Hello,

We supply wheel drive units to a large builder of guided warehouse vehicles. They reopen our prices every year and charge us for vehicles that stand still. We need a DC servo motor with a built-in encoder, 10,000 a year. It should be a middle-priced product: cost counts, but returns would cost us more.

The motor runs from a 48 V battery through our existing drive, which has three phases and earth and gives 40 A continuous and 120 A peak. We need 1000 W: 3.2 N·m at 3000 rpm, 9.6 N·m for a few seconds at starting, and a top speed of 3700 rpm. The encoder must resolve 17 bits a turn, on 5 V and one RS485 pair. The leads end in our drive's mating plugs, a round sealed four-pin and a six-pin IEEE 1394 style. Brake and stop circuit are on the vehicle.

It bolts to our aluminium plate, 300 x 300 x 12 mm, in air up to 40 °C. The face is 80 mm square, with a 70 h7 pilot 3 mm high and four 6.6 mm holes on a 90 mm circle. The shaft end is 19 h6, reaches 35 mm from the face, and has a 6 x 6 x 25 mm key and an M5 end thread. The belt pulls 392 N sideways at the middle of the key, with up to 147 N along the shaft either way. Bearings should last 20,000 hours at that load and 3000 rpm.

We have 140 mm behind the plate and 65 mm above the shaft's axis. Without leads, the limit is 3.2 kg. The body must be IP65. Power leads get torn, so a mechanic must be able to change one without soldering or disturbing the bearings.

We understand that you have machining, presses, winding and assembly in house, and suppliers for castings, forgings, mouldings, sheet metal, sintered parts, electronics, coating and heat treatment.

Regards

## Design

## What the wheel drive asks

The continuous case is 3.2 N·m × 314 rad/s = 1005 W. Starting asks three times that torque. At top speed the battery is the limit: 48 V gives at most 48/√2 = 33.9 V rms between lines. The belt pull sizes the bearings, and the plate must take the heat.

## Layout and the choices behind it

A housing tube sits between two shields, with the encoder under a cover behind. The length is 8 (flange) + 89 (housing) + 5 (rear shield) + 0.8 (gasket gap) + 21 (cover) = 123.8 mm. Recesses of 14 mm along the housing's corners leave 5.7 mm from each mounting bolt's axis to the wall, enough for a 10 mm M6 head.

| Choice | Taken | Alternative | Why it loses |
|---|---|---|---|
| Stator | Star of teeth, wound from outside, pressed into a yoke | One-piece stator, wound through the slot mouths | Finished coils lie 0.6 mm apart toward the bore; the wire alone is 1.18 mm, so no needle passes |
| Housing | Extruded tube, two shields | One cast pot | 1.5° draft over 89 mm leaves 2.3 mm a side to bore away |
| Front bearing | 6204 | 6004 | About 12,000 h under the belt load |
| Power lead | Plug built into a screwed hood | Lead soldered to the winding | A torn lead means removing the rear shield and soldering |
| Encoder | Magnet on the shaft's end | Optical disc | The disc must stay clean, behind a greased bearing and an open 16 mm shaft hole |

## Twelve teeth, ten poles

The stack is 100 sheets of 0.5 mm. Rated torque needs a gap shear of 3.2 / (2π × 0.0238² × 0.05) = 18 kPa, and starting needs 54 kPa. Teeth are 6.2 mm wide. Bridges of 0.5 mm join them at the bore; they leak some magnet flux, which is the price of winding from outside.

Each coil has 16 turns, with two parallel branches to a phase. The calculated 8.4 V per 1000 rpm gives 31.1 V at 3700 rpm, under the 33.9 V available. Calculated currents are 24.5 A at rated torque and 81 A at peak.

The stator is shrunk in with 0.1 mm. At 107 °C the aluminium has outgrown it by 75 × 11.5e-6 × 87 = 0.075 mm. In a bore at the top of H7 (+0.030) the grip is then gone, so resin must hold the stator. Peak torque puts 256 N on the bore; over the front resin ring alone (2π × 37.5 × 6.7 mm) that is 0.16 MPa, where epoxy bears several MPa cold; the hot bond is to be tested. A dowel clocks the stator.

The rotor carries two rows of ten magnets, staggered by 3°, half of the 360/60 = 6° cogging step. At 3700 rpm each pulls outward with 0.0061 kg × 0.0217 m × 387² = 20 N. A 0.2 mm glass-fibre band backs up the glue, conducts no eddy currents and leaves 0.55 mm clear to the stator.

## Belt pull on shaft and bearings

Bearing centres are 78 mm apart and the belt pulls 34.5 mm in front of the first. The front bearing takes 392 × 112.5/78 = 565 N, the rear one 173 N. With 147 N of thrust and the spring's 89 N added, the equivalent load is about 760 N. A 6204 rated at 12.8 kN then lasts about 26,000 h at 3000 rpm.

An inward push of 147 N exceeds the spring's 89 N, so circlips and shoulders hold the front bearing both ways. The rear 6202 slides, because aluminium and steel differ by about 0.08 mm over the span when hot. The front seat is 0.02 mm tight but opens by about 0.05 mm when hot, so retaining compound stops the ring from creeping.

At the shaft's circlip groove, 392 N × 27.5 mm on 19 mm diameter gives 16 MPa; a notch factor of 4 makes that 64 MPa, against some 300 MPa or more of fatigue strength in 42CrMo4. At peak torque the key's flank carries 9.6 / 0.009 = 1070 N on 19 × 2.7 mm, or 21 MPa.

## Getting the heat out

Each wire carries 12.25 A on 1.09 mm², 11.2 A/mm². Total loss is estimated at 118 W. Filled epoxy leads the coils' heat to the iron and housing. On the customer's plate at 40 °C I estimate 107 °C at the housing, 130 °C in the winding and about 100 °C at the encoder board.

## Water, leads and encoder

O-rings of 1 mm cord lie in 0.78 mm grooves on both spigots, and an FKM lip seal runs on the shaft. Cover and hood gaskets are squeezed from 1.0 to 0.8 mm against solid stops.

The hood carries four crimped contacts on a nose that passes through a window in the housing, onto pins on the connection ring. Teeth in hood and anchor bite the lead's jacket. The earth core runs through its own pin to the welded yoke and so to the housing's bare bore. At 107 °C the stator can lose its grip there, so an M3 cup-point set screw, in bare threads through the housing wall, bites into the yoke. The wall is only 2.5 mm thick at that point; a groove 0.65 mm deep in the yoke lets the 3 mm screw lie below the surface with nearly five turns of thread in the wall. A drop of potting resin over its head seals it, under the hot-surface sign. The encoder lead is held by a crimped ferrule under its bush. The encoder magnet stops 2.5 mm short of the board, which leaves room for the sensor chip.

## Pieces at 10,000 a year

| Pieces | Material | Process | What it asks of the shape |
|---|---|---|---|
| Shields, encoder cover | Aluminium A380 | Die-cast, seats machined | Draft, ribs, cored pockets |
| Housing | Aluminium 6063-T6 | Extruded, bored, milled | One outline over the full length |
| Stator, yoke and rotor sheets | M400-50A | Stamped | Flat outlines |
| Shaft | 42CrMo4 | Turned, milled, ground | Steps falling away from one collar |
| Balance rings, magnet hub | Brass C360 | Turned | Round |
| Coil insulators, lead anchor | PPS-GF40 | Moulded | Draft; stands the winding's heat |
| Hood, lead clamp | PA6-GF30, V0 grade for the hood | Moulded | A slide for the hood's lead hole |
| Encoder carrier | PBT-GF30 V0 | Moulded | Draft |
| Grommets | Silicone | Moulded | Parting line off the sealing beads |
| Gaskets | Silicone | Die-cut | Flat |
| Slot liners | Aramid paper | Die-cut, creased | Straight folds |
| Connection ring, encoder board | FR4 | Etched | Flat |
| Rating label, hot-surface sign | PET | Die-cut | Flat |

Bearings, seals, circlips, spring, magnets, key, screws, contacts and plugs are bought.

## Assembly and service

1. Wind the star, press it into the yoke, and solder on the connection ring.
2. Shrink the stator into the warm housing from the front, with its pins toward the window, as the dowel would also enter the earth screw's groove. Drive in the earth screw, then pot the stator.
3. Build and balance the rotor, fit it to the front shield, and slide both in.
4. Screw on the rear shield with spring and shim; fit seal and key.
5. Fit the encoder, plug in its lead, and close the cover. A 75 mm wire loop lets the cover lift with the plug in.
6. Plug on the hood with its finished lead.

A torn power lead comes off with its hood and four screws.

## Check against the brief

- **Torque and power:** calculated, with both currents inside the drive's limits; to be tested.
- **3700 rpm:** reached unloaded on 48 V by calculation, with only 9% in hand; below 44 V at the battery it is missed. The buyer must name the lowest voltage, and coils with fewer turns may be needed. Torque at that speed to be tested.
- **17 bits, 5 V, RS485:** not shown, as the board has no sensor chip or RS485 driver in the model yet. A chip with 131,072 counts that stands 100 °C must be chosen; accuracy to be tested.
- **Plugs, face and shaft end:** face and shaft end met. The pilot is 69.98 mm (h7 from 69.97) and the shaft 18.99 mm (h6 from 18.987); a hub stops on a step 4.5 mm before the face. The buyer has yet to confirm that the SP21 plug and both pin orders fit the drive.
- **Belt pull and thrust:** shaft and front bearing carry them by calculation; the cast front shield is to be tested.
- **20,000 h:** 26,000 h by fatigue; grease life above 100 °C isn't shown; the bearing maker must work it out before release, and it is to be tested.
- **Length and height:** met by the body, 123.8 mm behind the face and 56 mm above the axis over the hood. The encoder lead reaches about 62 mm if it is bent forward at a 16 mm radius right at its clamp; that is tight for a screened lead. At the usual five diameters, 32 mm, it reaches about 74 mm and misses the 65 mm, so the outlet must lean further, or a lead made for 16 mm be found and tested.
- **Mass:** about 2.8 kg, estimated; to be weighed.
- **IP65:** body to be tested.
- **40 °C on the plate:** to be tested.
- **Lead change:** met, with a spare lead complete from hood to plug. The hood must rise 13.4 mm to come out, to about 69 mm above the axis, so in a 65 mm space the motor is unbolted first.
- **10,000 a year at a middle price:** tooling suits the volume; not costed.

The model still lacks the encoder's sensor chip and RS485 driver, a board socket for a higher temperature, a cure for the encoder lead's tight bend, the print on label and sign, and the guard called for below.

Weak spots:

- The encoder board's socket is good for 105 °C and has hardly any margin, so one for a higher temperature must be found. A smaller plate means less continuous torque.
- The encoder plug is not sealed and needs a dry place.
- The power contacts are rated 30 A, so the buyer must set the drive from its 40 A down to the 24.5 A continuous for which the winding is rated, and from its 120 A peak down to 81 A; the rating label must state both limits, but its print and the hot-surface sign's aren't in the model yet. The 81 A at starting is to be tested on the contacts. Their rating falls in the motor's heat: the maker's figure at up to 130 °C, as their pins stand on the winding's ring, must cover 24.5 A, or they must be larger.
- There is no winding thermistor; the drive must limit current over time. The buyer has to say whether it can; if not, a thermistor must be added.
- A hot stator can lose its grip in the housing, and the earth path then relies on one M3 set screw that bites into the yoke; earth resistance is to be tested hot.
- Squareness of face to shaft depends on a chain of spigots and seats, so it is measured on every motor.
- At 107 °C the housing burns a hand at a touch. The hot-surface sign on its side warns once it is printed, but stops no hand, so safe touching is missed: before one runs, the vehicle needs a guard of open mesh over the motor. Its fixing to the vehicle and the way out for the leads have to be worked out with the buyer. What the guard takes from the cooling has to be tested, as the encoder board's socket has only about 5 °C to spare.

design.py (build123d, millimetres) builds the pieces and their assembly, and ends with product, the parts list, where each made piece names the folder of its shop programs. Its other words: bodies: what moves as one, the first standing still; joins: how the copies of a body hold; joints: a tree, each at 0 in the pose drawn; cables: drawn only; order: each copy with the way it comes from, and how far; show: about six seconds of the product at work; stands: false if it is held, hung or bolted down; mounted: what a wall, door or bench holds; in_place: wound, tied or threaded where it sits; carries: the load of its use; yearly: how many are made in a year; spec: the ratings, loads, sizes and flows of such a product; drives: what moves each axis; tools: tool points with their payload; tolerances: datums, sizes and fits that matter, by piece. Part 1 of 3:

FILE: design.py
"""Brushless servo motor, 80 mm frame, 1000 W, 48 V, with a 17-bit magnetic encoder.

Pieces on the motor's axis are drawn with Z along it toward the rear and Y up.
Sizes named *_AT are distances behind the mounting face.
"""

import math

from build123d import *


# Frame
FRAME = 80
HALF = FRAME / 2
LOBE_R = 4
RECESS_AT_SIDE, RECESS_R = 26, 6  # the corner recesses leave room for the mounting bolts
TIE_X, TIE_Y = 22, 35.5  # shield screws, repeated every 90 degrees
NOTCH_W = 9.5
M3_CLEAR, M4_CLEAR, M2_5_CLEAR = 3.4, 4.5, 2.9
LEAD_IN, SEAT_FILLET = 0.5, 0.5
CAST_FILLET = 1
DRAFT_OUT, DRAFT_POCKET, DRAFT_IN = 1.5, 3, 4

FLANGE_T, FLANGE_R = 8, 6
PILOT_D, PILOT_H = 70, 3
BOLT_CIRCLE, BOLT_HOLE, BOLT_SINK = 90, 6.6, 8.4
FACE_RECESS_D, NOSE_D, FACE_RECESS_AT = 64.5, 45, 0.5
FRONT_NOTCH_DEPTH = 5
FRONT_WEB_AT, FRONT_POCKET_D = 4, 69
FRONT_HUB_D, FRONT_HUB_AT = 53.5, 23
RIBS, RIB_T = 8, 2
SEAL_D, SEAL_W, SEAL_AT = 35, 6, -2
SEAL_STOP_D = 32

# Bearings, both filled with polyurea grease for 160 C: bore, outside, width, outside of the inner ring, ball
FRONT_BEARING, FRONT_BEARING_AT = (20, 47, 14, 28.6, 7.9), 5.5  # 6204-2Z/C3, the fixed bearing
REAR_BEARING, REAR_BEARING_AT = (15, 35, 11, 21.4, 6), 85  # 6202-2Z/C3, slides against the wave spring
FRONT_SHOULDER_D, FRONT_SEAT_TIGHT = 42, 0.02  # N7 centres the ring, and retaining compound keeps it from creeping when hot
BORE_CLIP_GROOVE, BORE_CLIP_SLOT, BORE_CLIP_T = 49.5, 1.85, 1.75  # DIN 472
SHAFT_CLIP_GROOVE, SHAFT_CLIP_SLOT, SHAFT_CLIP_T = 19, 1.3, 1.2  # DIN 471
WAVE_OD, WAVE_ID, WAVE_T, WAVE_H = 34.6, 27.8, 0.38, 2  # 4.6 high when free, 89 N as fitted
SHIM_OD, SHIM_ID, SHIM_T = 34.9, 25, 0.3  # DIN 988
FRONT_BEARING_END = FRONT_BEARING_AT + FRONT_BEARING[2]
REAR_BEARING_END = REAR_BEARING_AT + REAR_BEARING[2]
CREEP_RING_AT = REAR_BEARING_AT + REAR_BEARING[2] / 2  # an O-ring in the rear seat keeps the sliding ring from turning

# Housing
HOUSING_L = 89
REAR_AT = FLANGE_T + HOUSING_L
STATOR_BORE, REAR_BORE = 75, 74  # the stator goes in from the front, so that its shoulder places the connection ring
SPIGOT_L, SPIGOT_PLAY = 6, 0.01  # H7/h6 holds the shaft square to the mounting face; a land of 3.6 lies beyond the O-ring
SPIGOT_BAND, COAXIAL = 0.01, 0.025  # plus or minus on the spigots, and the zone in which the seats of one piece run true
CORD, GROOVE_W, GROOVE_DEPTH = 1, 1.3, 0.78  # O-rings on both spigots
GROOVE_FROM_FACE = 0.8
TIE_THREAD, TIE_DRILLED = 11.5, 15
WINDOW_W, WINDOW_L, WINDOW_R, WINDOW_AT = 16.8, 5.4, 1.7, 91.4  # for the hood's plug
STATOR_KEY_D, STATOR_KEY_L, STATOR_KEY_AT, STATOR_KEY_SUNK = 2, 3, 33, 0.1  # a dowel under the label clocks the stator
EARTH_SCREW_L, EARTH_SCREW_AT, EARTH_GROOVE_W = 3, 75, 3.2  # opposite the dowel, it earths the housing even when the stator has lost its grip

# Rear shield
REAR_T = 5
REAR_NOTCH_DEPTH = 2.5
REAR_POCKET_D, REAR_WEB = 68.5, 3.5
SPIGOT_GAP_W, SPIGOT_GAP_FROM_FACE = 19, 2.8  # the hood's plug passes through the spigot
REAR_HUB_D, TAIL_HOLE = 40.5, 16
COVER_PILOT_D, COVER_PILOT_ID, COVER_PILOT_H = 64.8, 59, 2
COVER_STOP_D = 68  # the cover is screwed down on this step, which sets the gasket's squeeze
REAR_RIB_ANGLES = (0, 45, 135, 180, 225, 270, 315)  # none behind the window
CARRIER_SEAT_DEPTH = 1
ENCODER_CIRCLE, ENCODER_SCREW_ANGLES = 41, (45, 165, 270)  # uneven, so that carrier and board fit one way only
ENCODER_BOSS_D, ENCODER_BOSS_H, ENCODER_THREAD = 7, 7, 7.2

# Encoder cover
GASKET_GAP, GASKET_T = 0.8, 1
GASKET_ID = COVER_STOP_D + 0.4
COVER_AT = REAR_AT + REAR_T + GASKET_GAP
COVER_L, COVER_DRAFT, COVER_LUG_T = 19, 1, 3
COVER_WALL, COVER_END_T, COVER_DRAFT_IN = 3, 2.5, 2.3
DOME_D, DOME_H = 60, 2
CHANNEL_X, CHANNEL_Y, CHANNEL_R = 30.3, 15.7, 4.5  # channels for the cover screws
COVER_SCREW_X, COVER_SCREW_Y = 35, 21
HEAD_POCKET_DEPTH = 3.5
LOBE_CORE_D, LOBE_CORE_DEPTH = 6, 15
OUTLET_W, OUTLET_L, OUTLET_LEAN = 22, 12.5, 15
OUTLET_AT, OUTLET_HEIGHT = 113, 44.6
CLAMP_T, CLAMP_PITCH = 2.5, 16
CLAMP_HOLE, CLAMP_THREAD = 7, 4.5
BUSH_SEAT_D, BUSH_L, BUSH_WALL, BUSH_BEAD_L = 9.5, 3.2, 1, 0.3  # its beads are squeezed by 21%, and it fills its seat to 85%
FERRULE_D, FERRULE_L, FERRULE_FLANGE_D, FERRULE_FLANGE_T = 7.4, 5, 9.3, 0.8  # crimped on jacket and screen, and shut in under the bush
OUTLET_HOLE, OUTLET_DRILLED = 8.2, 10  # the board's plug passes through it

# Power hood
HOOD_W, HOOD_L, HOOD_H, HOOD_FROM = 32, 27.5, 15.2, 72.5
HOOD_TOP_W, HOOD_SIDE_H = 20, 10.2
HOOD_SCREW_X, HOOD_SCREWS_AT = 12.8, (77, 92)
HOOD_SEAT, HOOD_POCKET_D = 8.9, 6.8
HOOD_WALL, HOOD_BOSS_D = 1.8, 8.8
HOOD_GASKET_GAP, HOOD_GASKET_T = 0.8, 1
HOOD_FOOT_D = 5.4  # four feet stand on the housing and set the gasket's squeeze
CROSS_WALL_AT = 94.3  # presses the gasket between the window and the rear shield's joint
HOOD_AT = HOOD_FROM + HOOD_L / 2
MOULD_DRAFT, CORE_DRAFT = 1, 0.6
POWER_D, ENCODER_D, POWER_HEIGHT = 9.2, 6.5, 48.5
GROMMET_D, GROMMET_T = 16.8, 3
GROMMET_NECK_D, GROMMET_BARB_D, GROMMET_BARB_L = 11.4, 12.8, 1.3
LEAD_GRIP = 0.2  # both grommets are this much tight on their leads, all round
JAWS_AT, JAW_W, JAW_T, JAW_R, JAW_BITE, JAW_GAP = (76.6, 78.9, 81.2), 11.6, 1.1, 4.3, 0.7, 1  # three teeth in the hood and three on the anchor
ANCHOR_W, ANCHOR_T, ANCHOR_R = 16.2, 1.8, 1.5
ANCHOR_SCREW_X, ANCHOR_SCREW_AT, ANCHOR_PILOT, ANCHOR_PILOT_L, ANCHOR_BOSS_D = 8.2, 84.6, 2, 8, 5
ANCHOR_PAD_D, ANCHOR_PAD_H, ANCHOR_POCKET_D, ANCHOR_POCKET_DEPTH = 7.6, 3.9, 5.2, 2.3
NOSE_T, NOSE_L, NOSE_LIP, NOSE_HOLE, NOSE_MOUTH = 4.8, 14.2, 1, 2.2, 3.1  # the anchor's nose is the plug that mates with the stator
PIN_D, PIN_PITCH, PIN_Y, PIN_TOP, PIN_COLLAR_D, PIN_COLLAR_T = 2, 3.8, 24.2, 32.3, 2.8, 0.8  # 2 mm contacts for 30 A
CONTACT_D, CONTACT_L, CONTACT_BORE_L, CONTACT_PLAY = 2.9, 11.2, 5.5, 0.15
LANCE_AT, LANCE_W, LANCE_OUT = 4.2, 0.8, 0.5  # a sprung lance on each contact catches in a slot of the nose
LABEL_L, LABEL_H, LABEL_T, LABEL_R, LABEL_AT, LABEL_DROP = 51, 31, 0.1, 1.5, 53, 1.2
SIGN_R = 18  # the hot-surface sign, a triangle over the earth screw

# Shaft: end 19 h6, key DIN 6885
SHAFT_D, SHAFT_OUT, SHAFT_STEP_AT, STEP_FILLET = 19, 35, -4.5, 0.2  # a hub stops on the square step, clear of the nose
END_THREAD, END_THREAD_L, END_DRILLED, END_SINK = 5, 12, 16, 6.2
KEY_B, KEY_L, KEYWAY_DEPTH, KEY_FROM_TIP, KEY_HOLE_FROM_NOSE, KEY_TURN = 6, 25, 3.5, 0.5, 8, 9
KEYWAY_W = KEY_B - 0.02  # P9: it is open at the tip, so the key sits tight
SEAT_OVERSIZE = 0.01  # k5 bearing seats
COLLAR_D, CORE_BORE, REAR_COLLAR_D = 27, 24, 19.5
KNURL_D, KNURL_BLANK_D = 24.04, 23.96  # drawn midway: it is turned under the core's bore, and its crests rise to about 24.15
FRONT_RING_BORE, REAR_RING_BORE, RING_TIGHT = 25, 22, 0.05  # each balance ring has a smooth seat of its own, and passes clear of the knurl
TAIL_D, TAIL_END, TAIL_FLAT, TAIL_FLAT_L, CENTRE_D = 8, 107, 0.5, 4, 2.5

# Stator: 12 slots. A star of teeth is wound from outside, where its slots are wide open, and is then pressed into the yoke.
STACK_AT, SHEET_T, SHEETS = 29.5, 0.5, 100  # stacks are built to height within 0.25, with a sheet more or less
STACK_L = SHEETS * SHEET_T
STACK_END = STACK_AT + STACK_L
SLOTS, STATOR_OD, STATOR_ID = 12, 75.1, 48.2
TOOTH_W, SLOT_FLOOR, SHOE_ROOT, BRIDGE_T, BRIDGE_W, SLOT_R = 6.2, 34.1, 25.9, 0.5, 2.2, 0.5
TONGUE_X, TONGUE_R, STAR_TIGHT, STAR_SEAM_R = 34.9, 1.7, 0.04, 0.4  # a tongue of the yoke keys each tooth
WELD_GROOVE_W, WELD_GROOVE_DEPTH, KEY_GROOVE_W, KEY_GROOVE_DEPTH = 2.4, 0.7, 2.1, 0.9
EARTH_PIN_D, EARTH_PIN_L = 2, 18  # driven into one tongue
LINER_T, LINER_CUFF, LINER_PLAY = 0.25, 0.4, 0.05
CROWN_H, CROWN_R = 1.6, 1.2  # the wire is drawn over rounded shoulders
FENCE_ID, FENCE_OD, FENCE_H = 48.4, 51.6, 5
PEG_T, PEG_W, PEG_L = 1.1, 2.4, 2.5  # four pegs go into the slots, under the liners
POST_W, POST_OD = 9.4, 68  # the front posts pass through the yoke
HEAD_W, HEAD_OD, HEAD_H, HEAD_LIP, WIRE_SLOT_FLOOR = 11, 73.4, 6.6, 1.4, 3.2  # the rear heads hold the wire ends and pilot the ring
COIL_FROM, COIL_TO, COIL_BUILD, COIL_GAP = 26.4, 32.8, 4.6, 0.6  # layers of 5, 4, 5 and 2 turns
COIL_LEAD_D, COIL_LEAD_X, COIL_LEAD_Y, TAIL_OUT = 1.2, 33.5, 3.4, 0.5
RING_OD, RING_ID, RING_EAR_R, BOARD_T = 71, 44, 1.9, 1.6
RING_AT = STACK_END + HEAD_H
COIL_PAD_HOLE, PIN_HOLE = 1.5, 2.2
RESIN_COVER = 0.5  # over the front coil ends
SLOT_ANGLE = 360 / SLOTS

# Rotor: 10 poles in two staggered rows
POLES, STAGGER, CORE_R = 10, 3, 20
MAGNET_T, MAGNET_EDGE, MAGNET_ARC, MAGNET_L = 3.3, 1.3, 33, 24.9
CORE_RIB_W, CORE_RIB_H = 0.9, 0.7
CORE_PIN_D, CORE_PIN_CIRCLE, CORE_PIN_WALL = 4, 32, 0.8  # the holes lie half the stagger off a pole, and the rear sheets are turned over
SLEEVE_T, GLUE_GAP = 0.2, 0.05  # the band is wound tight on the glued magnets, and runs 0.55 clear
MAGNET_R = CORE_R + GLUE_GAP
SLEEVE_ID = 2 * (MAGNET_R + MAGNET_T)
BALANCE_D, BALANCE_T, BALANCE_CIRCLE, BALANCE_HOLE, BALANCE_HOLES = 44, 2.5, 35, 3, 10  # leaves 3 for a puller before the rear bearing

# Encoder
HUB_D, HUB_AT, HUB_WEB, HUB_PLAY, SET_SCREW_AT = 15, 102, 1.5, 0.03, 105
SET_SCREW_L = HUB_D / 2 - TAIL_D / 2 + TAIL_FLAT  # flush with the hub
SENSOR_MAGNET_D, SENSOR_MAGNET_T = 10, 2.5
BOARD_D, BOARD_AT = 47, 113.5
CARRIER_D, CARRIER_WALL, CARRIER_RIM, CARRIER_POST_D = 50, 2.4, 1.2, 6.6
CARRIER_AT = REAR_AT + REAR_T - CARRIER_SEAT_DEPTH
SOCKET_W, SOCKET_L, SOCKET_H, SOCKET_X = 8.25, 4, 4.25, 8  # JST GH, 4 ways, on the back of the board with its latch outward

POWER_PLUG_PLACE, POWER_PLUG_TURN = (0.5, 114, 102), (-18, -8, 0)
ENCODER_PLUG_PLACE, ENCODER_PLUG_TURN = (14, 68, 105.5), (-15, 13, 10)
NUT_L, NUT_FLATS, NUT_D = 18.5, 23.5, 25
BARREL_D, BARREL_L, PLUG_FLANGE_D, PLUG_FLANGE_T = 23.6, 29.5, 29, 3.5
PLUG_NECK_D, PLUG_NECK_L, CAP_D, CAP_L = 21, 6, 26, 9.5
BUNDLE_AT, BUNDLE_WIRE_D = 53, 1.3  # the twist tie, and x, z and diameter of each lead in it
BUNDLE = [(0, 88.5, POWER_D), (9.5, 102.5, ENCODER_D), (2, 107.5, POWER_D), (-9, 95, ENCODER_D)]
SHELL_T, SHELL_W, SHELL_L, WAIST_W = 11.6, 18.8, 33.5, 11.4
SEAM_W, SEAM_DEPTH = 0.3, 0.4

MOTOR = Location(Plane(origin=(0, 0, HALF), x_dir=(-1, 0, 0), z_dir=(0, 1, 0)))
ON_BASE = (Align.CENTER, Align.CENTER, Align.MIN)
UNDER_TOP = (Align.CENTER, Align.CENTER, Align.MAX)


def tan(degrees):
    return math.tan(math.radians(degrees))


def polar(radius, degrees):
    return radius * math.cos(math.radians(degrees)), radius * math.sin(math.radians(degrees))


def turned(point, degrees):
    """A corner (x, y, ...) turned about the origin."""
    c, s = polar(1, degrees)
    return (point[0] * c - point[1] * s, point[0] * s + point[1] * c, *point[2:])


def four(x, y):
    return [turned((x, y), angle) for angle in (0, 90, 180, 270)]


def outline(corners, plane=Plane.XY):
    """A sketch through corners (x, y), or (x, y, radius) where they are rounded."""
    with BuildSketch(plane) as sketch:
        with BuildLine():
            Polyline(*[c[:2] for c in corners], close=True)
        make_face()
        for x, y, radius in (c for c in corners if len(c) > 2):
            fillet(sketch.vertices().sort_by_distance((x, y, 0))[0], radius)
    return sketch.sketch


def section(corners):
    """Half a section (radius, z) to revolve about Z."""
    return outline(corners, Plane.XZ)


def drafted(sketch, amount, angle):
    """A sketch extruded by amount, its walls leaning inward by angle (outward if it is negative)."""
    plane = Plane(sketch.faces()[0])
    way = plane.z_dir * math.copysign(1, amount)
    with BuildPart() as prism:
        extrude(sketch, amount=abs(amount), dir=way)
        solids = [solid.draft([f for f in solid.faces() if abs(f.normal_at().dot(way)) < 0.5], Plane(plane.origin, z_dir=way), angle) for solid in prism.solids()]
        add(solids, mode=Mode.REPLACE)
    return prism.part


def frame_corners(inset=0):
    """The square with four recessed corners that housing, rear shield and cover share."""
    side, step = HALF - inset, RECESS_AT_SIDE - inset
    quarter = [(side, step, LOBE_R - inset), (step, step, RECESS_R + inset), (step, side, LOBE_R - inset)]
    return [turned(c, angle) for angle in (0, 90, 180, 270) for c in quarter]


def notches(z=0, grow=0):
    """The four open pockets round the heads of the shield screws."""
    with BuildSketch(Plane.XY.offset(z)) as sketch:
        with PolarLocations(0, 4):
            with Locations((TIE_X, TIE_Y + NOTCH_W / 2)):
                SlotCenterToCenter(NOTCH_W, NOTCH_W + 2 * grow, rotation=90)
    return sketch.sketch


def spigot_corners(bore, face, way):
    """A spigot from its root to its tip, with an O-ring groove and a lead-in."""
    r, groove = (bore - SPIGOT_PLAY) / 2, bore / 2 - GROOVE_DEPTH
    steps = [(r, 0), (r, GROOVE_FROM_FACE), (groove, GROOVE_FROM_FACE), (groove, GROOVE_FROM_FACE + GROOVE_W), (r, GROOVE_FROM_FACE + GROOVE_W), (r, SPIGOT_L - 0.3), (r - 0.3, SPIGOT_L)]
    return [(radius, face + way * z) for radius, z in steps]


TIES = four(TIE_X, TIE_Y)
BOLTS = four(*polar(BOLT_CIRCLE / 2, 45))
COVER_SCREWS = four(COVER_SCREW_X, COVER_SCREW_Y)
ENCODER_SCREWS = [polar(ENCODER_CIRCLE / 2, angle) for angle in ENCODER_SCREW_ANGLES]
HOOD_SCREWS = [(side * HOOD_SCREW_X, y) for y in HOOD_SCREWS_AT for side in (-1, 1)]
TEETH = [90 + k * SLOT_ANGLE for k in range(SLOTS)]
PIN_PADS = [((k - 1.5) * PIN_PITCH, PIN_Y) for k in range(4)]  # U, V, W and earth
EARTH_PAD = (0, TONGUE_X)
ANCHOR_SCREWS = [(side * ANCHOR_SCREW_X, ANCHOR_SCREW_AT - HOOD_AT) for side in (-1, 1)]
CONTACTS_IN_HOOD = [(-x, WINDOW_AT - HOOD_AT) for x, _ in PIN_PADS]
CORE_PINS = [polar(CORE_PIN_CIRCLE / 2, STAGGER / 2 + angle) for angle in (0, 180)]
GROMMET_RISE = POWER_HEIGHT - HALF - HOOD_GASKET_GAP
OUTLET = Plane(origin=(0, OUTLET_HEIGHT, OUTLET_AT - COVER_AT), x_dir=(1, 0, 0), z_dir=(0, *polar(1, -OUTLET_LEAN)))


# ---------------------------------------------------------------- frame

def front_flange(stock=0):
    """The square plate with its notches; stock is left on both faces of the casting."""
    with BuildPart() as flange:
        with BuildSketch(Plane.XY.offset(FLANGE_T + stock)):
            RectangleRounded(FRAME, FRAME, FLANGE_R)
        extrude(amount=-FLANGE_T - 2 * stock, taper=DRAFT_OUT)
        add(drafted(notches(FRONT_NOTCH_DEPTH), -FLANGE_T, -DRAFT_POCKET), mode=Mode.SUBTRACT)
    return flange.part


def front_hollows():
    """The cast recess in the face, and the ribbed pocket behind the web."""
    lean, lean_hub = (PILOT_H + 1 + FACE_RECESS_AT) * tan(DRAFT_IN), (FRONT_HUB_AT + 1 - FRONT_WEB_AT) * tan(DRAFT_OUT)
    rim_at, top = FLANGE_T + SPIGOT_L + 1, FRONT_HUB_AT + 1
    with BuildPart() as hollows:
        revolve(section([(FRONT_HUB_D / 2 + lean_hub, FRONT_WEB_AT, CAST_FILLET), (FRONT_POCKET_D / 2 - (rim_at - FRONT_WEB_AT) * tan(DRAFT_IN), FRONT_WEB_AT, CAST_FILLET),
                         (FRONT_POCKET_D / 2, rim_at), (FRONT_POCKET_D / 2, top), (FRONT_HUB_D / 2, top)]), Axis.Z)
        with BuildSketch(Plane.XY.offset(FLANGE_T + SPIGOT_L - 1), mode=Mode.PRIVATE) as ribs:
            with PolarLocations(FRONT_POCKET_D / 2, RIBS):
                Rectangle(FRONT_POCKET_D - FRONT_HUB_D + 2, RIB_T)
        add(drafted(ribs.sketch, FRONT_WEB_AT - FLANGE_T - SPIGOT_L, -DRAFT_IN), mode=Mode.SUBTRACT)
        revolve(section([(NOSE_D / 2, -PILOT_H - 1), (FACE_RECESS_D / 2, -PILOT_H - 1), (FACE_RECESS_D / 2 - lean, FACE_RECESS_AT, CAST_FILLET), (NOSE_D / 2 + lean, FACE_RECESS_AT, CAST_FILLET)]), Axis.Z)
    return hollows.part


def front_bore_corners():
    """Seal seat, bearing seat and circlip groove, from the nose to the rear."""
    seal, seat, clip, stop = SEAL_D / 2, (FRONT_BEARING[1] - FRONT_SEAT_TIGHT) / 2, BORE_CLIP_GROOVE / 2, SEAL_AT + SEAL_W
    return [(seal + LEAD_IN * tan(30), -PILOT_H), (seal, -PILOT_H + LEAD_IN), (seal, stop, SEAT_FILLET), (SEAL_STOP_D / 2, stop), (SEAL_STOP_D / 2, FRONT_BEARING_AT - 0.5),
            (FRONT_SHOULDER_D / 2 - 0.5, FRONT_BEARING_AT - 0.5), (FRONT_SHOULDER_D / 2, FRONT_BEARING_AT), (seat, FRONT_BEARING_AT, SEAT_FILLET), (seat, FRONT_BEARING_END), (clip, FRONT_BEARING_END),
            (clip, FRONT_BEARING_END + BORE_CLIP_SLOT), (seat, FRONT_BEARING_END + BORE_CLIP_SLOT), (seat, FRONT_HUB_AT - LEAD_IN), (seat + LEAD_IN, FRONT_HUB_AT)]


def make_front_shield():
    spigot, pilot = spigot_corners(STATOR_BORE, FLANGE_T, 1), PILOT_D / 2 - 0.01
    with BuildPart() as shield:
        add(front_flange())
        revolve(section([(0, -PILOT_H), (pilot - LEAD_IN, -PILOT_H), (pilot, -PILOT_H + LEAD_IN), (pilot, 0), *spigot,
                         (FRONT_HUB_D / 2 + 2, spigot[-1][1]), (FRONT_HUB_D / 2 + 2, FRONT_HUB_AT), (0, FRONT_HUB_AT)]), Axis.Z)
        add(front_hollows(), mode=Mode.SUBTRACT)
        revolve(section([(0, -PILOT_H), *front_bore_corners(), (0, FRONT_HUB_AT)]), Axis.Z, mode=Mode.SUBTRACT)
        with Locations(Plane.XY.reverse()):
            with Locations(*BOLTS):
                CounterSinkHole(BOLT_HOLE / 2, BOLT_SINK / 2, counter_sink_angle=90)
        with Locations(*TIES):
            Hole(M4_CLEAR / 2)
    return shield.part


def housing_bore_corners():
    """From the front: the seat of the front spigot and the stator, the stator's shoulder, the rear spigot's seat."""
    front, rear, shoulder, ease = STATOR_BORE / 2, REAR_BORE / 2, STACK_END - FLANGE_T, 0.7 * tan(25)
    return [(front + ease, 0), (front, 0.7), (front, shoulder), (rear, shoulder), (rear, HOUSING_L - 0.7), (rear + ease, HOUSING_L)]


def make_housing():
    with BuildPart() as housing:
        extrude(outline(frame_corners()), amount=HOUSING_L)
        revolve(section([(0, 0), *housing_bore_corners(), (0, HOUSING_L)]), Axis.Z, mode=Mode.SUBTRACT)
        with Locations(*TIES):  # M4 from both ends
            for z, align in ((0, ON_BASE), (HOUSING_L, UNDER_TOP)):
                with Locations((0, 0, z)):
                    Cylinder(2, TIE_THREAD, align=align, mode=Mode.SUBTRACT)
                    Cylinder(3.3 / 2, TIE_DRILLED, align=align, mode=Mode.SUBTRACT)
        with BuildSketch(Plane.XZ.offset(-HALF)):
            with Locations((0, WINDOW_AT - FLANGE_T)):
                RectangleRounded(WINDOW_W, WINDOW_L, WINDOW_R)
            with Locations(*[(x, y - FLANGE_T) for x, y in HOOD_SCREWS]):
                Circle(1.5)  # M3
        extrude(amount=HALF / 4, mode=Mode.SUBTRACT)
        with BuildSketch(Plane.YZ.offset(-HALF)):
            with Locations((0, STATOR_KEY_AT - FLANGE_T)):
                Circle(STATOR_KEY_D / 2)
        extrude(amount=HALF / 4, mode=Mode.SUBTRACT)
        with BuildSketch(Plane.YZ.offset(HALF)):
            with Locations((0, EARTH_SCREW_AT - FLANGE_T)):
                Circle(1.5)  # M3, tapped after painting
        extrude(amount=-HALF / 4, mode=Mode.SUBTRACT)
    return housing.part


def rear_plate(stock=0):
    """The rim, which follows the housing, with the seats of its screws."""
    with BuildPart() as plate:
        add(drafted(outline(frame_corners(), Plane.XY.offset(-stock)), REAR_T + 2 * stock, DRAFT_OUT))
        add(drafted(notches(REAR_T - REAR_NOTCH_DEPTH), REAR_T, -DRAFT_POCKET), mode=Mode.SUBTRACT)
    return plate.part


def rear_pocket():
    """The cast pocket between hub and spigot, less its ribs and bosses, and the spigot's gap."""
    floor, mouth, rim = REAR_T - REAR_WEB, REAR_BEARING_AT - REAR_AT - 1, -SPIGOT_L - 1
    with BuildPart() as pocket:
        revolve(section([(REAR_HUB_D / 2, mouth), (REAR_POCKET_D / 2, mouth), (REAR_POCKET_D / 2, rim), (REAR_POCKET_D / 2 - (floor - rim) * tan(DRAFT_IN), floor, CAST_FILLET),
                         (REAR_HUB_D / 2 + (floor - mouth) * tan(DRAFT_OUT), floor, CAST_FILLET)]), Axis.Z)
        with BuildSketch(Plane.XY.offset(-ENCODER_BOSS_H), mode=Mode.PRIVATE) as bosses:
            with Locations(*ENCODER_SCREWS):
                Circle(ENCODER_BOSS_D / 2)
        with BuildSketch(Plane.XY.offset(1 - SPIGOT_L), mode=Mode.PRIVATE) as ribs:
            with Locations(*[Location(polar((REAR_POCKET_D + REAR_HUB_D) / 4, angle), angle) for angle in REAR_RIB_ANGLES]):
                Rectangle((REAR_POCKET_D - REAR_HUB_D) / 2 + 2, RIB_T)
        for feature in (bosses, ribs):
            add(drafted(feature.sketch, ENCODER_BOSS_H + REAR_T, -DRAFT_IN), mode=Mode.SUBTRACT)
        with BuildSketch(Plane.XY.offset(-SPIGOT_GAP_FROM_FACE), mode=Mode.PRIVATE) as gap:
            with Locations((0, REAR_BORE / 2 - 1)):
                Rectangle(SPIGOT_GAP_W, SPIGOT_GAP_W / 2)
        add(drafted(gap.sketch, -SPIGOT_L, -2 * DRAFT_IN))
    return pocket.part


def rear_bore_corners():
    """The sliding seat of the rear bearing, from its mouth to the hole for the shaft's tail."""
    seat, mouth, floor = REAR_BEARING[1] / 2 + 0.01, REAR_BEARING_AT - REAR_AT, REAR_BEARING_END + WAVE_H + SHIM_T - REAR_AT
    groove, near, far = REAR_BEARING[1] / 2 + GROOVE_DEPTH, CREEP_RING_AT - REAR_AT - GROOVE_W / 2, CREEP_RING_AT - REAR_AT + GROOVE_W / 2
    return [(seat + LEAD_IN, mouth), (seat, mouth + LEAD_IN), (seat, near), (groove, near), (groove, far), (seat, far), (seat, floor), (TAIL_HOLE / 2, floor)]


def rear_face_corners():
    """The carrier's seat and the cover's pilot and stop, from the middle outward."""
    seat, top, stop = CARRIER_D / 2 + 0.1, REAR_T + COVER_PILOT_H, REAR_T + GASKET_GAP
    return [(TAIL_HOLE / 2, REAR_T - CARRIER_SEAT_DEPTH), (seat, REAR_T - CARRIER_SEAT_DEPTH), (seat, REAR_T - 0.3), (seat + 0.3, REAR_T), (COVER_PILOT_ID / 2, REAR_T), (COVER_PILOT_ID / 2, top),
            (COVER_PILOT_D / 2 - LEAD_IN, top), (COVER_PILOT_D / 2, top - LEAD_IN), (COVER_PILOT_D / 2, stop), (COVER_STOP_D / 2, stop), (COVER_STOP_D / 2, REAR_T)]


def make_rear_shield():
    spigot, bore = spigot_corners(REAR_BORE, 0, -1), rear_bore_corners()
    hub = ENCODER_CIRCLE / 2 + ENCODER_BOSS_D
    with BuildPart() as shield:
        add(rear_plate())
        with Locations((0, 0, REAR_T)):
            Hole(COVER_PILOT_D / 2 - 1)
        revolve(section([*spigot, (hub, -SPIGOT_L), (hub, bore[0][1]), *bore, *rear_face_corners()]), Axis.Z)
        add(rear_pocket(), mode=Mode.SUBTRACT)
        with Locations(*TIES):
            Hole(M4_CLEAR / 2)
        with Locations(*COVER_SCREWS):
            Hole(1.5)  # M3
        with Locations(*[(x, y, REAR_T - CARRIER_SEAT_DEPTH) for x, y in ENCODER_SCREWS]):
            Hole(1.25, ENCODER_THREAD)  # M2.5
            Hole(2.05 / 2, ENCODER_THREAD + 1.4)
    return shield.part


def channels(z=0, grow=0):
    """The four channels along the cover through which its screws are reached."""
    with BuildSketch(Plane.XY.offset(z)) as sketch:
        with PolarLocations(0, 4):
            with Locations((CHANNEL_X - grow, CHANNEL_Y - grow)):
                RectangleRounded(HALF * 0.6, HALF * 0.6, CHANNEL_R + grow, align=Align.MIN)
    return sketch.sketch


def cover_outside(stock=0):
    """The cover's drafted outside; stock is left on its foot."""
    with BuildPart() as body:
        add(drafted(outline(frame_corners(), Plane.XY.offset(-stock)), COVER_L + stock, COVER_DRAFT))
        add(drafted(channels(COVER_LUG_T), COVER_L, -COVER_DRAFT), mode=Mode.SUBTRACT)
        with Locations((0, 0, COVER_L)):
            Cone(DOME_D / 2, DOME_D / 2 - DOME_H, DOME_H, align=ON_BASE)
    return body.part


def cover_outlet():
    """The boss for the encoder lead: its top and back lean, its other walls have the draft of a slide from above."""
    front, back = OUTLET.from_local_coords((0, OUTLET_L / 2 + 0.3, 0)), OUTLET.from_local_coords((0, -OUTLET_L / 2, 0))
    with BuildPart() as boss:
        with BuildSketch(Plane.XZ.offset(1 - HALF), mode=Mode.PRIVATE) as foot:
            with Locations((0, front.Z)):
                RectangleRounded(OUTLET_W + 0.4, 2 * OUTLET_L, 0.8, align=(Align.CENTER, Align.MIN))
        add(drafted(foot.sketch, -OUTLET_L, DRAFT_OUT + 0.5))
        split(bisect_by=OUTLET, keep=Keep.BOTTOM)
        split(bisect_by=Plane(back, z_dir=-OUTLET.y_dir), keep=Keep.BOTTOM)
    return boss.part


def cover_room():
    """The room inside the cover, the pockets over the shield screws and the cores of the lobes."""
    with BuildPart() as room:
        add(drafted(outline(frame_corners(COVER_WALL), Plane.XY.offset(-1)), COVER_L - COVER_END_T + 1, COVER_DRAFT_IN))
        for wall in (channels(-1, COVER_WALL), notches(-1, COVER_WALL - 0.8)):
            add(drafted(wall, COVER_L, -COVER_DRAFT_IN), mode=Mode.SUBTRACT)
        with Locations((0, 0, COVER_L - COVER_END_T)):
            Cone(DOME_D / 2 - 1, DOME_D / 2 - 1 - DOME_H, DOME_H, align=ON_BASE)
        add(drafted(notches(HEAD_POCKET_DEPTH), -HEAD_POCKET_DEPTH - 1, -DRAFT_POCKET))
        with Locations(*[(x, y, 0) for x, y in four(TIE_X - 1, TIE_Y - 1)]):
            Cone(LOBE_CORE_D / 2, LOBE_CORE_D / 2 - LOBE_CORE_DEPTH * tan(DRAFT_POCKET), LOBE_CORE_DEPTH, align=ON_BASE)
    return room.part


def make_encoder_cover():
    with BuildPart() as cover:
        add(cover_outside())
        add(cover_outlet())
        add(cover_room(), mode=Mode.SUBTRACT)
        with Locations(*COVER_SCREWS):
            Hole(M3_CLEAR / 2)
        with Locations(OUTLET):
            Cylinder(BUSH_SEAT_D / 2, BUSH_L + FERRULE_FLANGE_T, align=UNDER_TOP, mode=Mode.SUBTRACT)
            Cylinder(OUTLET_HOLE / 2, OUTLET_DRILLED, align=UNDER_TOP, mode=Mode.SUBTRACT)
            with GridLocations(CLAMP_PITCH, 0, 2, 1):
                Cylinder(1.25, CLAMP_THREAD, align=UNDER_TOP, mode=Mode.SUBTRACT)  # M2.5
                Cylinder(2.05 / 2, CLAMP_THREAD + 1.2, align=UNDER_TOP, mode=Mode.SUBTRACT)
    return cover.part


def cover_gasket_shape():
    with BuildSketch() as sketch:
        add(outline(frame_corners(0.1)))
        add(notches(), mode=Mode.SUBTRACT)
        Circle(GASKET_ID / 2, mode=Mode.SUBTRACT)
        with Locations(*COVER_SCREWS):
            Circle(M3_CLEAR / 2, mode=Mode.SUBTRACT)
    return sketch.sketch


def make_cover_gasket():
    with BuildPart() as gasket:
        extrude(cover_gasket_shape(), amount=GASKET_T)
    return gasket.part


def make_lead_clamp():
    with BuildPart() as clamp:
        with BuildSketch():
            RectangleRounded(OUTLET_W, OUTLET_L, 0.8)
        extrude(amount=CLAMP_T, taper=MOULD_DRAFT)
        Hole(CLAMP_HOLE / 2)
        with GridLocations(CLAMP_PITCH, 0, 2, 1):
            Hole(M2_5_CLEAR / 2)
    return clamp.part


def make_encoder_grommet():
    """A bush with one bead inside and one outside."""
    middle, flat = (BUSH_SEAT_D + ENCODER_D) / 4, BUSH_BEAD_L / 2
    bead = (BUSH_SEAT_D - ENCODER_D) / 4 + LEAD_GRIP
    side = [(BUSH_WALL / 2, 0), (BUSH_WALL / 2, -BUSH_L / 4), (bead, flat - BUSH_L / 2), (bead, -flat - BUSH_L / 2), (BUSH_WALL / 2, -BUSH_L * 3 / 4), (BUSH_WALL / 2, -BUSH_L)]
    with BuildPart() as grommet:
        revolve(section([(middle + r, z) for r, z in side] + [(middle - r, z) for r, z in side[::-1]]), Axis.Z)
    return grommet.part


def hood_block(inset=0):
    """The hood's drafted, chamfered block, or with an inset the room in it. Y points to the rear."""
    slope = (HOOD_H - HOOD_SIDE_H) / ((HOOD_W - HOOD_TOP_W) / 2)
    top, foot = HOOD_H - inset, -1 if inset else 0
    ridge = HOOD_TOP_W / 2 - inset * (math.hypot(1, slope) - 1) / slope
    with BuildPart() as block:
        with BuildSketch(Plane.XY.offset(foot)):
            RectangleRounded(HOOD_W - 2 * inset, HOOD_L - 2 * inset, 0.6)
        extrude(amount=top - foot, taper=MOULD_DRAFT)
        for side in (-1, 1):
            split(bisect_by=Plane(origin=(side * ridge, 0, top), z_dir=(side * slope, 0, 1)), keep=Keep.BOTTOM)
    return block.part


def jaw(way):
    """Three teeth that bite the power lead's jacket from above (way 1) or from below (-1)."""
    tips = GROMMET_RISE + way * JAW_GAP / 2
    with BuildPart() as teeth:
        with BuildSketch(Plane.XY.offset(tips), mode=Mode.PRIVATE) as ribs:
            with Locations(*[(0, y - HOOD_AT) for y in JAWS_AT]):
                Rectangle(JAW_W, JAW_T)
        add(drafted(ribs.sketch, way * (GROMMET_RISE - ANCHOR_T), -CORE_DRAFT))
        with BuildSketch(Plane.XZ):
            with Locations((0, GROMMET_RISE + way * (POWER_D / 2 - JAW_BITE - JAW_R))):
                Circle(JAW_R)
        extrude(amount=HOOD_L, mode=Mode.SUBTRACT)
    return teeth.part


def hood_room():
    with BuildPart() as room:
        add(hood_block(HOOD_WALL))
        with BuildSketch(Plane.XY.offset(-1), mode=Mode.PRIVATE) as bosses:
            for x, y in HOOD_SCREWS:  # screw bosses, joined to the side walls
                with Locations((x + math.copysign(HOOD_WALL, x), y - HOOD_AT)):
                    SlotCenterToCenter(2 * HOOD_WALL, HOOD_BOSS_D)
        with BuildSketch(Plane.XY.offset(-1), mode=Mode.PRIVATE) as wall:
            with Locations((0, CROSS_WALL_AT + HOOD_WALL / 2 - HOOD_AT)):
                Rectangle(HOOD_W, HOOD_WALL)
        with BuildSketch(Plane.XY.offset(ANCHOR_PAD_H), mode=Mode.PRIVATE) as anchor_bosses:
            with Locations(*ANCHOR_SCREWS):
                Circle(ANCHOR_BOSS_D / 2)
        for feature in (bosses, wall, anchor_bosses):
            add(drafted(feature.sketch, HOOD_H + 1, -MOULD_DRAFT), mode=Mode.SUBTRACT)
        add(jaw(1), mode=Mode.SUBTRACT)
        with Locations(*[(x, y, ANCHOR_PAD_H) for x, y in ANCHOR_SCREWS]):
            Cone(ANCHOR_PILOT / 2, ANCHOR_PILOT / 2 - ANCHOR_PILOT_L * tan(CORE_DRAFT), ANCHOR_PILOT_L, align=ON_BASE)
    return room.part


def hood_screw_pockets():
    length = HOOD_SEAT + HOOD_GASKET_GAP
    with BuildPart() as pockets:
        with Locations(*[(x, y - HOOD_AT, HOOD_SEAT) for x, y in HOOD_SCREWS]):
            Cone(HOOD_POCKET_D / 2, HOOD_POCKET_D / 2 + HOOD_H * tan(MOULD_DRAFT), HOOD_H, align=ON_BASE)
            Cone(M3_CLEAR / 2 + length * tan(CORE_DRAFT), M3_CLEAR / 2, length, align=UNDER_TOP)
    return pockets.part


def hood_mouth():
    """The hole for the power grommet."""
    with BuildPart() as mouth:
        with BuildSketch(Plane.XZ.offset(HOOD_L / 2 + 1)):
            with Locations((0, GROMMET_RISE)):
                Circle(GROMMET_NECK_D / 2 - 0.1)
        extrude(amount=-HOOD_WALL - 1.5)
    return mouth.part


def make_power_hood():
    with BuildPart() as hood:
        add(hood_block())
        add(hood_room(), mode=Mode.SUBTRACT)
        with BuildSketch():
            with Locations(*[(x, y - HOOD_AT) for x, y in HOOD_SCREWS]):
                Circle(HOOD_FOOT_D / 2)
        extrude(amount=-HOOD_GASKET_GAP, taper=MOULD_DRAFT)
        add(hood_screw_pockets(), mode=Mode.SUBTRACT)
        add(hood_mouth(), mode=Mode.SUBTRACT)
    return hood.part


def make_hood_gasket():
    with BuildPart() as gasket:
        with BuildSketch():
            RectangleRounded(HOOD_W + 0.6, HOOD_L + 0.6, 1)
            with Locations(*[(x, y - HOOD_AT) for x, y in HOOD_SCREWS]):
                Circle(HOOD_FOOT_D / 2 + 0.1, mode=Mode.SUBTRACT)
            with Locations((0, WINDOW_AT - HOOD_AT)):
                RectangleRounded(WINDOW_W, WINDOW_L, WINDOW_R, mode=Mode.SUBTRACT)
        extrude(amount=HOOD_GASKET_T)
    return gasket.part


def make_power_grommet():
    bore, neck, barb, grip = POWER_D / 2 - LEAD_GRIP, GROMMET_NECK_D / 2, GROMMET_BARB_D / 2, HOOD_WALL + 0.2
    with BuildPart() as grommet:
        revolve(section([(bore, -GROMMET_T - 1), (bore + 1, -GROMMET_T - 1), (bore + 1.6, -GROMMET_T), (GROMMET_D / 2, -GROMMET_T, 1), (GROMMET_D / 2, 0), (neck, 0), (neck, grip),
                         (barb, grip), (barb, grip + 0.6), (neck - 0.2, grip + GROMMET_BARB_L), (bore, grip + GROMMET_BARB_L)]), Axis.Z)
        with Locations(*[(0, side * (neck + 1), grip) for side in (-1, 1)]):  # the barb is flat where it lies under the hood's roof
            Box(GROMMET_D, 2.1, GROMMET_BARB_L, align=ON_BASE, mode=Mode.SUBTRACT)
    return grommet.part


def anchor_upper_cores():
    """The chambers of the four contacts, and the ramp over which the cores bend into them."""
    length, y = NOSE_L - NOSE_LIP + ANCHOR_T, WINDOW_AT - HOOD_AT
    with BuildPart() as cores:
        with Locations(*[(x, y, NOSE_LIP - NOSE_L) for x, y in CONTACTS_IN_HOOD]):
            Cone(CONTACT_D / 2, CONTACT_D / 2 + length * tan(CORE_DRAFT), length, align=ON_BASE)
        extrude(outline([(y, -0.8), (y, ANCHOR_T), (y - CONTACT_D, ANCHOR_T), (y - 1.1, -0.8)], Plane.YZ), amount=1.5 * PIN_PITCH + 0.8, both=True)
    return cores.part


def anchor_lower_cores():
    """The funnels for the pins, the slots for the lances, and the pockets and holes of the two screws."""
    with BuildPart() as cores:
        with Locations(*[(x, y, -NOSE_L) for x, y in CONTACTS_IN_HOOD]):
            Cone(NOSE_MOUTH / 2, NOSE_HOLE / 2, NOSE_LIP, align=ON_BASE)
            Box(LANCE_W + 0.4, NOSE_T, NOSE_LIP + LANCE_AT + 0.1, align=(Align.CENTER, Align.MIN, Align.MIN))
        with Locations(*ANCHOR_SCREWS):
            Cylinder(ANCHOR_POCKET_D / 2, ANCHOR_POCKET_DEPTH, align=ON_BASE)
            Cylinder(M2_5_CLEAR / 2, ANCHOR_PAD_H, align=ON_BASE)
    return cores.part


def make_lead_anchor():
    """Screwed into the hood, it is the lower jaw of the lead's clamp, and makes the hood a plug that fits one way only."""
    front, rear = JAWS_AT[0] - JAW_T / 2 - 0.1, WINDOW_AT + NOSE_T / 2
    with BuildPart() as anchor:
        with BuildSketch():
            with Locations((0, (front + rear) / 2 - HOOD_AT)):
                RectangleRounded(ANCHOR_W, rear - front, ANCHOR_R)
        extrude(amount=ANCHOR_T)
        with BuildSketch():
            with Locations(*ANCHOR_SCREWS):
                Circle(ANCHOR_PAD_D / 2)
        extrude(amount=ANCHOR_PAD_H, taper=MOULD_DRAFT)
        add(jaw(-1))
        with BuildSketch():
            with Locations((0, WINDOW_AT - HOOD_AT)):
                RectangleRounded(ANCHOR_W, NOSE_T, ANCHOR_R)
        extrude(amount=-NOSE_L, taper=CORE_DRAFT)
        chamfer(anchor.faces().sort_by(Axis.Z)[0].edges(), 0.3)
        add([anchor_upper_cores(), anchor_lower_cores()], mode=Mode.SUBTRACT)
    return anchor.part


def make_rating_label():
    with BuildPart() as label:
        with BuildSketch():
            RectangleRounded(LABEL_L, LABEL_H, LABEL_R)
        extrude(amount=LABEL_T)
    return label.part


def make_hot_sign():
    with BuildPart() as sign:
        extrude(outline([(*polar(SIGN_R, angle), LABEL_R) for angle in (90, 210, 330)]), amount=LABEL_T)
    return sign.part


# ---------------------------------------------------------------- stator

def slot_flank(x):
    """Half the slot's width at x along its middle line; the teeth have parallel sides."""
    return x * tan(SLOT_ANGLE / 2) - TOOTH_W / 2 / math.cos(math.radians(SLOT_ANGLE / 2))


def round_the_slots(side):
    """Corners on one side of the slot about +X, from the bore outward, mirrored and repeated at every slot."""
    slot = [(c[0], -c[1], *c[2:]) for c in side[::-1]] + side
    return [turned(c, tooth + SLOT_ANGLE / 2) for tooth in TEETH for c in slot]


def make_stator_lamination():
    """The star: twelve teeth, joined at the bore by thin bridges."""
    end, bridge = SLOT_FLOOR + STAR_TIGHT / 2, STATOR_ID / 2 + BRIDGE_T
    with BuildPart() as lamination:
        with BuildSketch():
            add(outline(round_the_slots([(bridge, BRIDGE_W / 2, SLOT_R), (SHOE_ROOT, slot_flank(SHOE_ROOT), SLOT_R), (end, slot_flank(end), SLOT_R / 2)])))
            Circle(STATOR_ID / 2, mode=Mode.SUBTRACT)
            with PolarLocations(TONGUE_X, SLOTS):
                Circle(TONGUE_R - STAR_TIGHT / 2, mode=Mode.SUBTRACT)
            with PolarLocations(TONGUE_X - TONGUE_R, 4):  # room for the seams
                Circle(STAR_SEAM_R, mode=Mode.SUBTRACT)
        extrude(amount=SHEET_T)
    return lamination.part


WELD_GROOVES = four(*polar(STATOR_OD / 2 + WELD_GROOVE_W / 2 - WELD_GROOVE_DEPTH, SLOT_ANGLE))
KEY_GROOVE_FLOOR = STATOR_OD / 2 - KEY_GROOVE_DEPTH
EARTH_GROOVE_FLOOR = HALF - STATOR_KEY_SUNK - EARTH_SCREW_L


def make_yoke_lamination():
    with BuildPart() as lamination:
        with BuildSketch():
            Circle(STATOR_OD / 2)
            add(outline(round_the_slots([(SLOT_FLOOR, slot_flank(SLOT_FLOOR))])), mode=Mode.SUBTRACT)
            with PolarLocations(TONGUE_X, SLOTS):
                Circle(TONGUE_R)
            with Locations(EARTH_PAD):
                Circle(EARTH_PIN_D / 2, mode=Mode.SUBTRACT)
            with Locations(*WELD_GROOVES):
                Circle(WELD_GROOVE_W / 2, mode=Mode.SUBTRACT)
            with Locations((-KEY_GROOVE_FLOOR, 0)):
                RectangleRounded(KEY_GROOVE_W, KEY_GROOVE_W, SLOT_R / 2, align=(Align.MAX, Align.CENTER), mode=Mode.SUBTRACT)
            with Locations((EARTH_GROOVE_FLOOR, 0)):
                RectangleRounded(EARTH_GROOVE_W, EARTH_GROOVE_W, SLOT_R / 2, align=(Align.MIN, Align.CENTER), mode=Mode.SUBTRACT)
        extrude(amount=SHEET_T)
    return lamination.part


def slot_rooms(inset=0):
    """The twelve slots as the liners bound them, made smaller all round by inset."""
    lean = inset / math.cos(math.radians(SLOT_ANGLE / 2))
    side = [(x, slot_flank(x) - lean) for x in (SHOE_ROOT + inset, SLOT_FLOOR - inset)]
    with BuildSketch() as sketch:
        room = outline([(x, -y) for x, y in side] + side[::-1])
        with PolarLocations(0, SLOTS, start_angle=SLOT_ANGLE / 2):
            add(room)
    return sketch.sketch


CUFF_ROOM = LINER_CUFF + 0.1


def insulator(posts):
    """What both end insulators share: the fence on the shoes, a crown on each tooth, the pegs, and room for the liners' cuffs."""
    half, start = TOOTH_W / 2, (FENCE_ID + FENCE_OD) / 4
    with BuildPart() as crown:
        extrude(outline([(-half, 0), (half, 0), (half, CROWN_H, CROWN_R), (-half, CROWN_H, CROWN_R)], Plane.YZ.offset(start)), amount=COIL_TO + 0.3 - start)
    with BuildPart() as body:
        add(posts)
        extrude(slot_rooms(), amount=CUFF_ROOM, dir=(0, 0, 1), mode=Mode.SUBTRACT)
        with BuildSketch():
            Circle(FENCE_OD / 2)
            Circle(FENCE_ID / 2, mode=Mode.SUBTRACT)
        extrude(amount=FENCE_H, taper=MOULD_DRAFT)
        with PolarLocations(0, SLOTS):
            add(crown.part)
        with BuildSketch():
            with PolarLocations(SHOE_ROOT - 0.1 - PEG_T / 2, 4, start_angle=SLOT_ANGLE / 2):
                Rectangle(PEG_T, PEG_W)
            Circle(FENCE_OD / 2, mode=Mode.INTERSECT)
        extrude(amount=-PEG_L, taper=MOULD_DRAFT)
    return body.part


def post_plan(width, outside, groove_x, groove_w):
    """Behind the coil on each tooth, a block with a groove in its outer face."""
    with BuildSketch() as plan:
        with PolarLocations(COIL_TO + 0.05, SLOTS):
            Rectangle(width, width, align=(Align.MIN, Align.CENTER))
        Circle(outside / 2, mode=Mode.INTERSECT)
        with PolarLocations(groove_x, SLOTS):
            Rectangle(width, groove_w, align=(Align.MIN, Align.CENTER), mode=Mode.SUBTRACT)
    return plan.sketch


def make_end_insulator():
    """The front one: two posts on each tooth keep the turns from sliding off, and pass on both sides of the yoke's tongue."""
    return insulator(drafted(post_plan(POST_W, POST_OD, COIL_TO, 2 * TONGUE_R + 0.2), CROWN_H + COIL_BUILD, CORE_DRAFT))


def make_terminal_insulator():
    """The rear one: its heads stop on the yoke, clip the two ends of each coil upright, and seat and pilot the connection ring."""
    top, seat = HEAD_H + HEAD_LIP, RING_OD / 2 + 0.1
    with BuildPart() as heads:
        add(drafted(post_plan(HEAD_W, HEAD_OD, TONGUE_X - EARTH_PIN_D / 2 - 0.1, EARTH_PIN_D + 0.2), top, CORE_DRAFT))
        revolve(section([(0, HEAD_H), (seat, HEAD_H), (seat, top - 0.4), (seat + 0.3, top), (0, top)]), Axis.Z, mode=Mode.SUBTRACT)
        with Locations((0, 0, HEAD_H)):  # only the outer prongs keep their lips
            with PolarLocations(TONGUE_X, SLOTS):
                Box(HEAD_W, 2 * COIL_LEAD_Y, HEAD_LIP, align=ON_BASE, mode=Mode.SUBTRACT)
        with BuildSketch(Plane.XY.offset(WIRE_SLOT_FLOOR), mode=Mode.PRIVATE) as wire_slots:
            with PolarLocations(TONGUE_X, SLOTS):
                with GridLocations(0, 2 * COIL_LEAD_Y, 1, 2):
                    Rectangle(HEAD_W / 2, COIL_LEAD_D + 0.02)
        add(drafted(wire_slots.sketch, HEAD_H, -CORE_DRAFT), mode=Mode.SUBTRACT)
    return insulator(heads.part)


LINER_L = STACK_L + 2 * LINER_CUFF


def liner_corners():
    """The liner's outer face: down one tooth, across the shoes, up the other tooth, and the flap that is folded shut after winding."""
    floor = SLOT_FLOOR - LINER_PLAY
    edge = floor - 2 * LINER_T
    return [(edge, -slot_flank(edge)), (SHOE_ROOT, -slot_flank(SHOE_ROOT)), (SHOE_ROOT, slot_flank(SHOE_ROOT)), (floor, slot_flank(floor)), (floor, -slot_flank(edge))]

def make_slot_liner():
    with BuildPart() as liner:
        with BuildSketch():
            with BuildLine():
                FilletPolyline(*liner_corners(), radius=SLOT_R)
                offset(amount=LINER_T, side=Side.RIGHT, kind=Kind.INTERSECTION)
            make_face()
        extrude(amount=LINER_L, dir=(0, 0, 1))
    return liner.part


COIL_WINDOW_W, COIL_WINDOW_L = TOOTH_W + 2 * LINER_T, STACK_L + 2 * CROWN_H


def coil_outside():
    """The outside of the bundle round the tooth on +X, with its two ends; Z is 0 in the middle of the stack."""
    clear, slope = (COIL_WINDOW_W + COIL_GAP) / 2, tan(SLOT_ANGLE / 2)
    with BuildPart() as coil:
        for x in (COIL_FROM, (clear + COIL_BUILD) / slope, COIL_TO):
            build = min(x * slope - clear, COIL_BUILD)
            with BuildSketch(Plane.YZ.offset(x)):
                RectangleRounded(COIL_WINDOW_W + 2 * build, COIL_WINDOW_L + 2 * build, CROWN_R + build)
        loft(ruled=True)
        with Locations(*[(COIL_LEAD_X, side * COIL_LEAD_Y, STACK_L / 2 + WIRE_SLOT_FLOOR + 0.1) for side in (-1, 1)]):
            Cylinder(COIL_LEAD_D / 2, HEAD_H - WIRE_SLOT_FLOOR - 0.1 + BOARD_T + TAIL_OUT, align=ON_BASE)
            with Locations((0, 0, 0.1)):  # the bend from the last turn into the upright end
                Box(COIL_LEAD_D, COIL_LEAD_D - 0.1, COIL_LEAD_D, align=(Align.MAX, Align.CENTER, Align.MIN))
    return coil.part


def make_coil():
    with BuildPart() as coil:
        add(coil_outside())
        with BuildSketch(Plane.YZ):
            RectangleRounded(COIL_WINDOW_W, COIL_WINDOW_L, CROWN_R)
        extrude(amount=HALF, mode=Mode.SUBTRACT)
    return coil.part


def coil_pads(tooth):
    return [turned((COIL_LEAD_X, side * COIL_LEAD_Y), tooth) for side in (-1, 1)]


def ring_shape():
    """The connection ring's outline, with the ear for the earth pin."""
    with BuildSketch() as sketch:
        Circle(RING_OD / 2)
        with Locations(EARTH_PAD):
            Circle(RING_EAR_R)
        Circle(RING_ID / 2, mode=Mode.SUBTRACT)
    return sketch.sketch


def make_connection_ring():
    with BuildPart() as ring:
        extrude(ring_shape(), amount=BOARD_T)
        with Locations(*[pad for tooth in TEETH for pad in coil_pads(tooth)]):
            Hole(COIL_PAD_HOLE / 2)
        with Locations(*PIN_PADS, EARTH_PAD):
            Hole(PIN_HOLE / 2)
    return ring.part


def make_potting():
    """Resin, poured round a mandrel up to the connection ring: it leads the coils' heat into teeth, yoke and housing. Z is 0 at the front of the stack."""
    inside, ring_at, hub = (FENCE_ID + FENCE_OD) / 4, STACK_L + HEAD_H, FRONT_HUB_D / 2
    front, over_fence, behind = -CROWN_H - COIL_BUILD - RESIN_COVER, -FENCE_H - RESIN_COVER, STACK_L + FENCE_H - 0.3
    with BuildPart() as iron:
        with BuildSketch():
            Circle(HALF)
            add(slot_rooms(LINER_T + 2 * LINER_PLAY), mode=Mode.SUBTRACT)
        extrude(amount=STACK_L)
    with BuildPart() as resin:
        revolve(section([(inside, over_fence), (hub + 0.7, over_fence), (hub + 2, front), (STATOR_BORE / 2, front), (STATOR_BORE / 2, STACK_L / 2), (REAR_BORE / 2, STACK_L / 2),
                         (REAR_BORE / 2, ring_at), (RING_ID / 2 + 0.5, ring_at), (RING_ID / 2 + 0.5, behind), (inside, behind)]), Axis.Z)
        add(iron.part, mode=Mode.SUBTRACT)
        with Locations((0, 0, STACK_L / 2)):
            with PolarLocations(0, SLOTS):
                add(coil_outside(), mode=Mode.SUBTRACT)
        with Locations((0, 0, -LINER_CUFF)):
            with PolarLocations(0, SLOTS, start_angle=SLOT_ANGLE / 2):
                add(make_slot_liner(), mode=Mode.SUBTRACT)
        with Locations(Rot(180, 0, 0)):
            add(make_end_insulator(), mode=Mode.SUBTRACT)
        with Locations((0, 0, STACK_L)):
            add(make_terminal_insulator(), mode=Mode.SUBTRACT)
        with Locations((*EARTH_PAD, ring_at)):
            Cylinder(EARTH_PIN_D / 2, EARTH_PIN_L, mode=Mode.SUBTRACT)
        with Locations(*[(x, y, ring_at) for x, y in PIN_PADS]):
            Cylinder(PIN_D / 2, 2 * TAIL_OUT, mode=Mode.SUBTRACT)
    return resin.part.solids().sort_by(SortBy.VOLUME)[-1]


# ---------------------------------------------------------------- rotor

def shaft_corners():
    """The shaft's outline (radius, z) from the tip to the tail, without its circlip groove."""
    end, front, rear, tail = SHAFT_D / 2 - 0.005, (FRONT_BEARING[0] + SEAT_OVERSIZE) / 2, (REAR_BEARING[0] + SEAT_OVERSIZE) / 2, (TAIL_D - HUB_PLAY) / 2
    collar, knurl, first, last = COLLAR_D / 2, KNURL_D / 2, (FRONT_RING_BORE + RING_TIGHT) / 2, (REAR_RING_BORE + RING_TIGHT) / 2
    rings_from, rings_to = STACK_AT - BALANCE_T, STACK_END + BALANCE_T + LEAD_IN
    return [(end - 0.8, -SHAFT_OUT), (end, -SHAFT_OUT + 0.8), (end, SHAFT_STEP_AT, STEP_FILLET), (front - 0.1, SHAFT_STEP_AT), (front, SHAFT_STEP_AT + 0.4),
            (front, FRONT_BEARING_END, SEAT_FILLET), (collar - 0.3, FRONT_BEARING_END), (collar, FRONT_BEARING_END + 0.3), (collar, rings_from),
            (first, rings_from, SEAT_FILLET), (first, STACK_AT - 0.5), (knurl, STACK_AT), (knurl, STACK_END - 0.8), (knurl - 0.3, STACK_END - 0.1),
            (last, STACK_END - 0.1, SEAT_FILLET), (last, rings_to - LEAD_IN), (last - 0.3, rings_to), (REAR_COLLAR_D / 2, rings_to + 1), (REAR_COLLAR_D / 2, REAR_BEARING_AT), (rear, REAR_BEARING_AT, SEAT_FILLET),
            (rear, REAR_BEARING_END), (rear - LEAD_IN, REAR_BEARING_END + LEAD_IN), (tail, REAR_BEARING_END + LEAD_IN, SEAT_FILLET), (tail, TAIL_END - LEAD_IN), (tail - LEAD_IN, TAIL_END)]


KEYWAY_FLOOR = SHAFT_D / 2 - KEYWAY_DEPTH
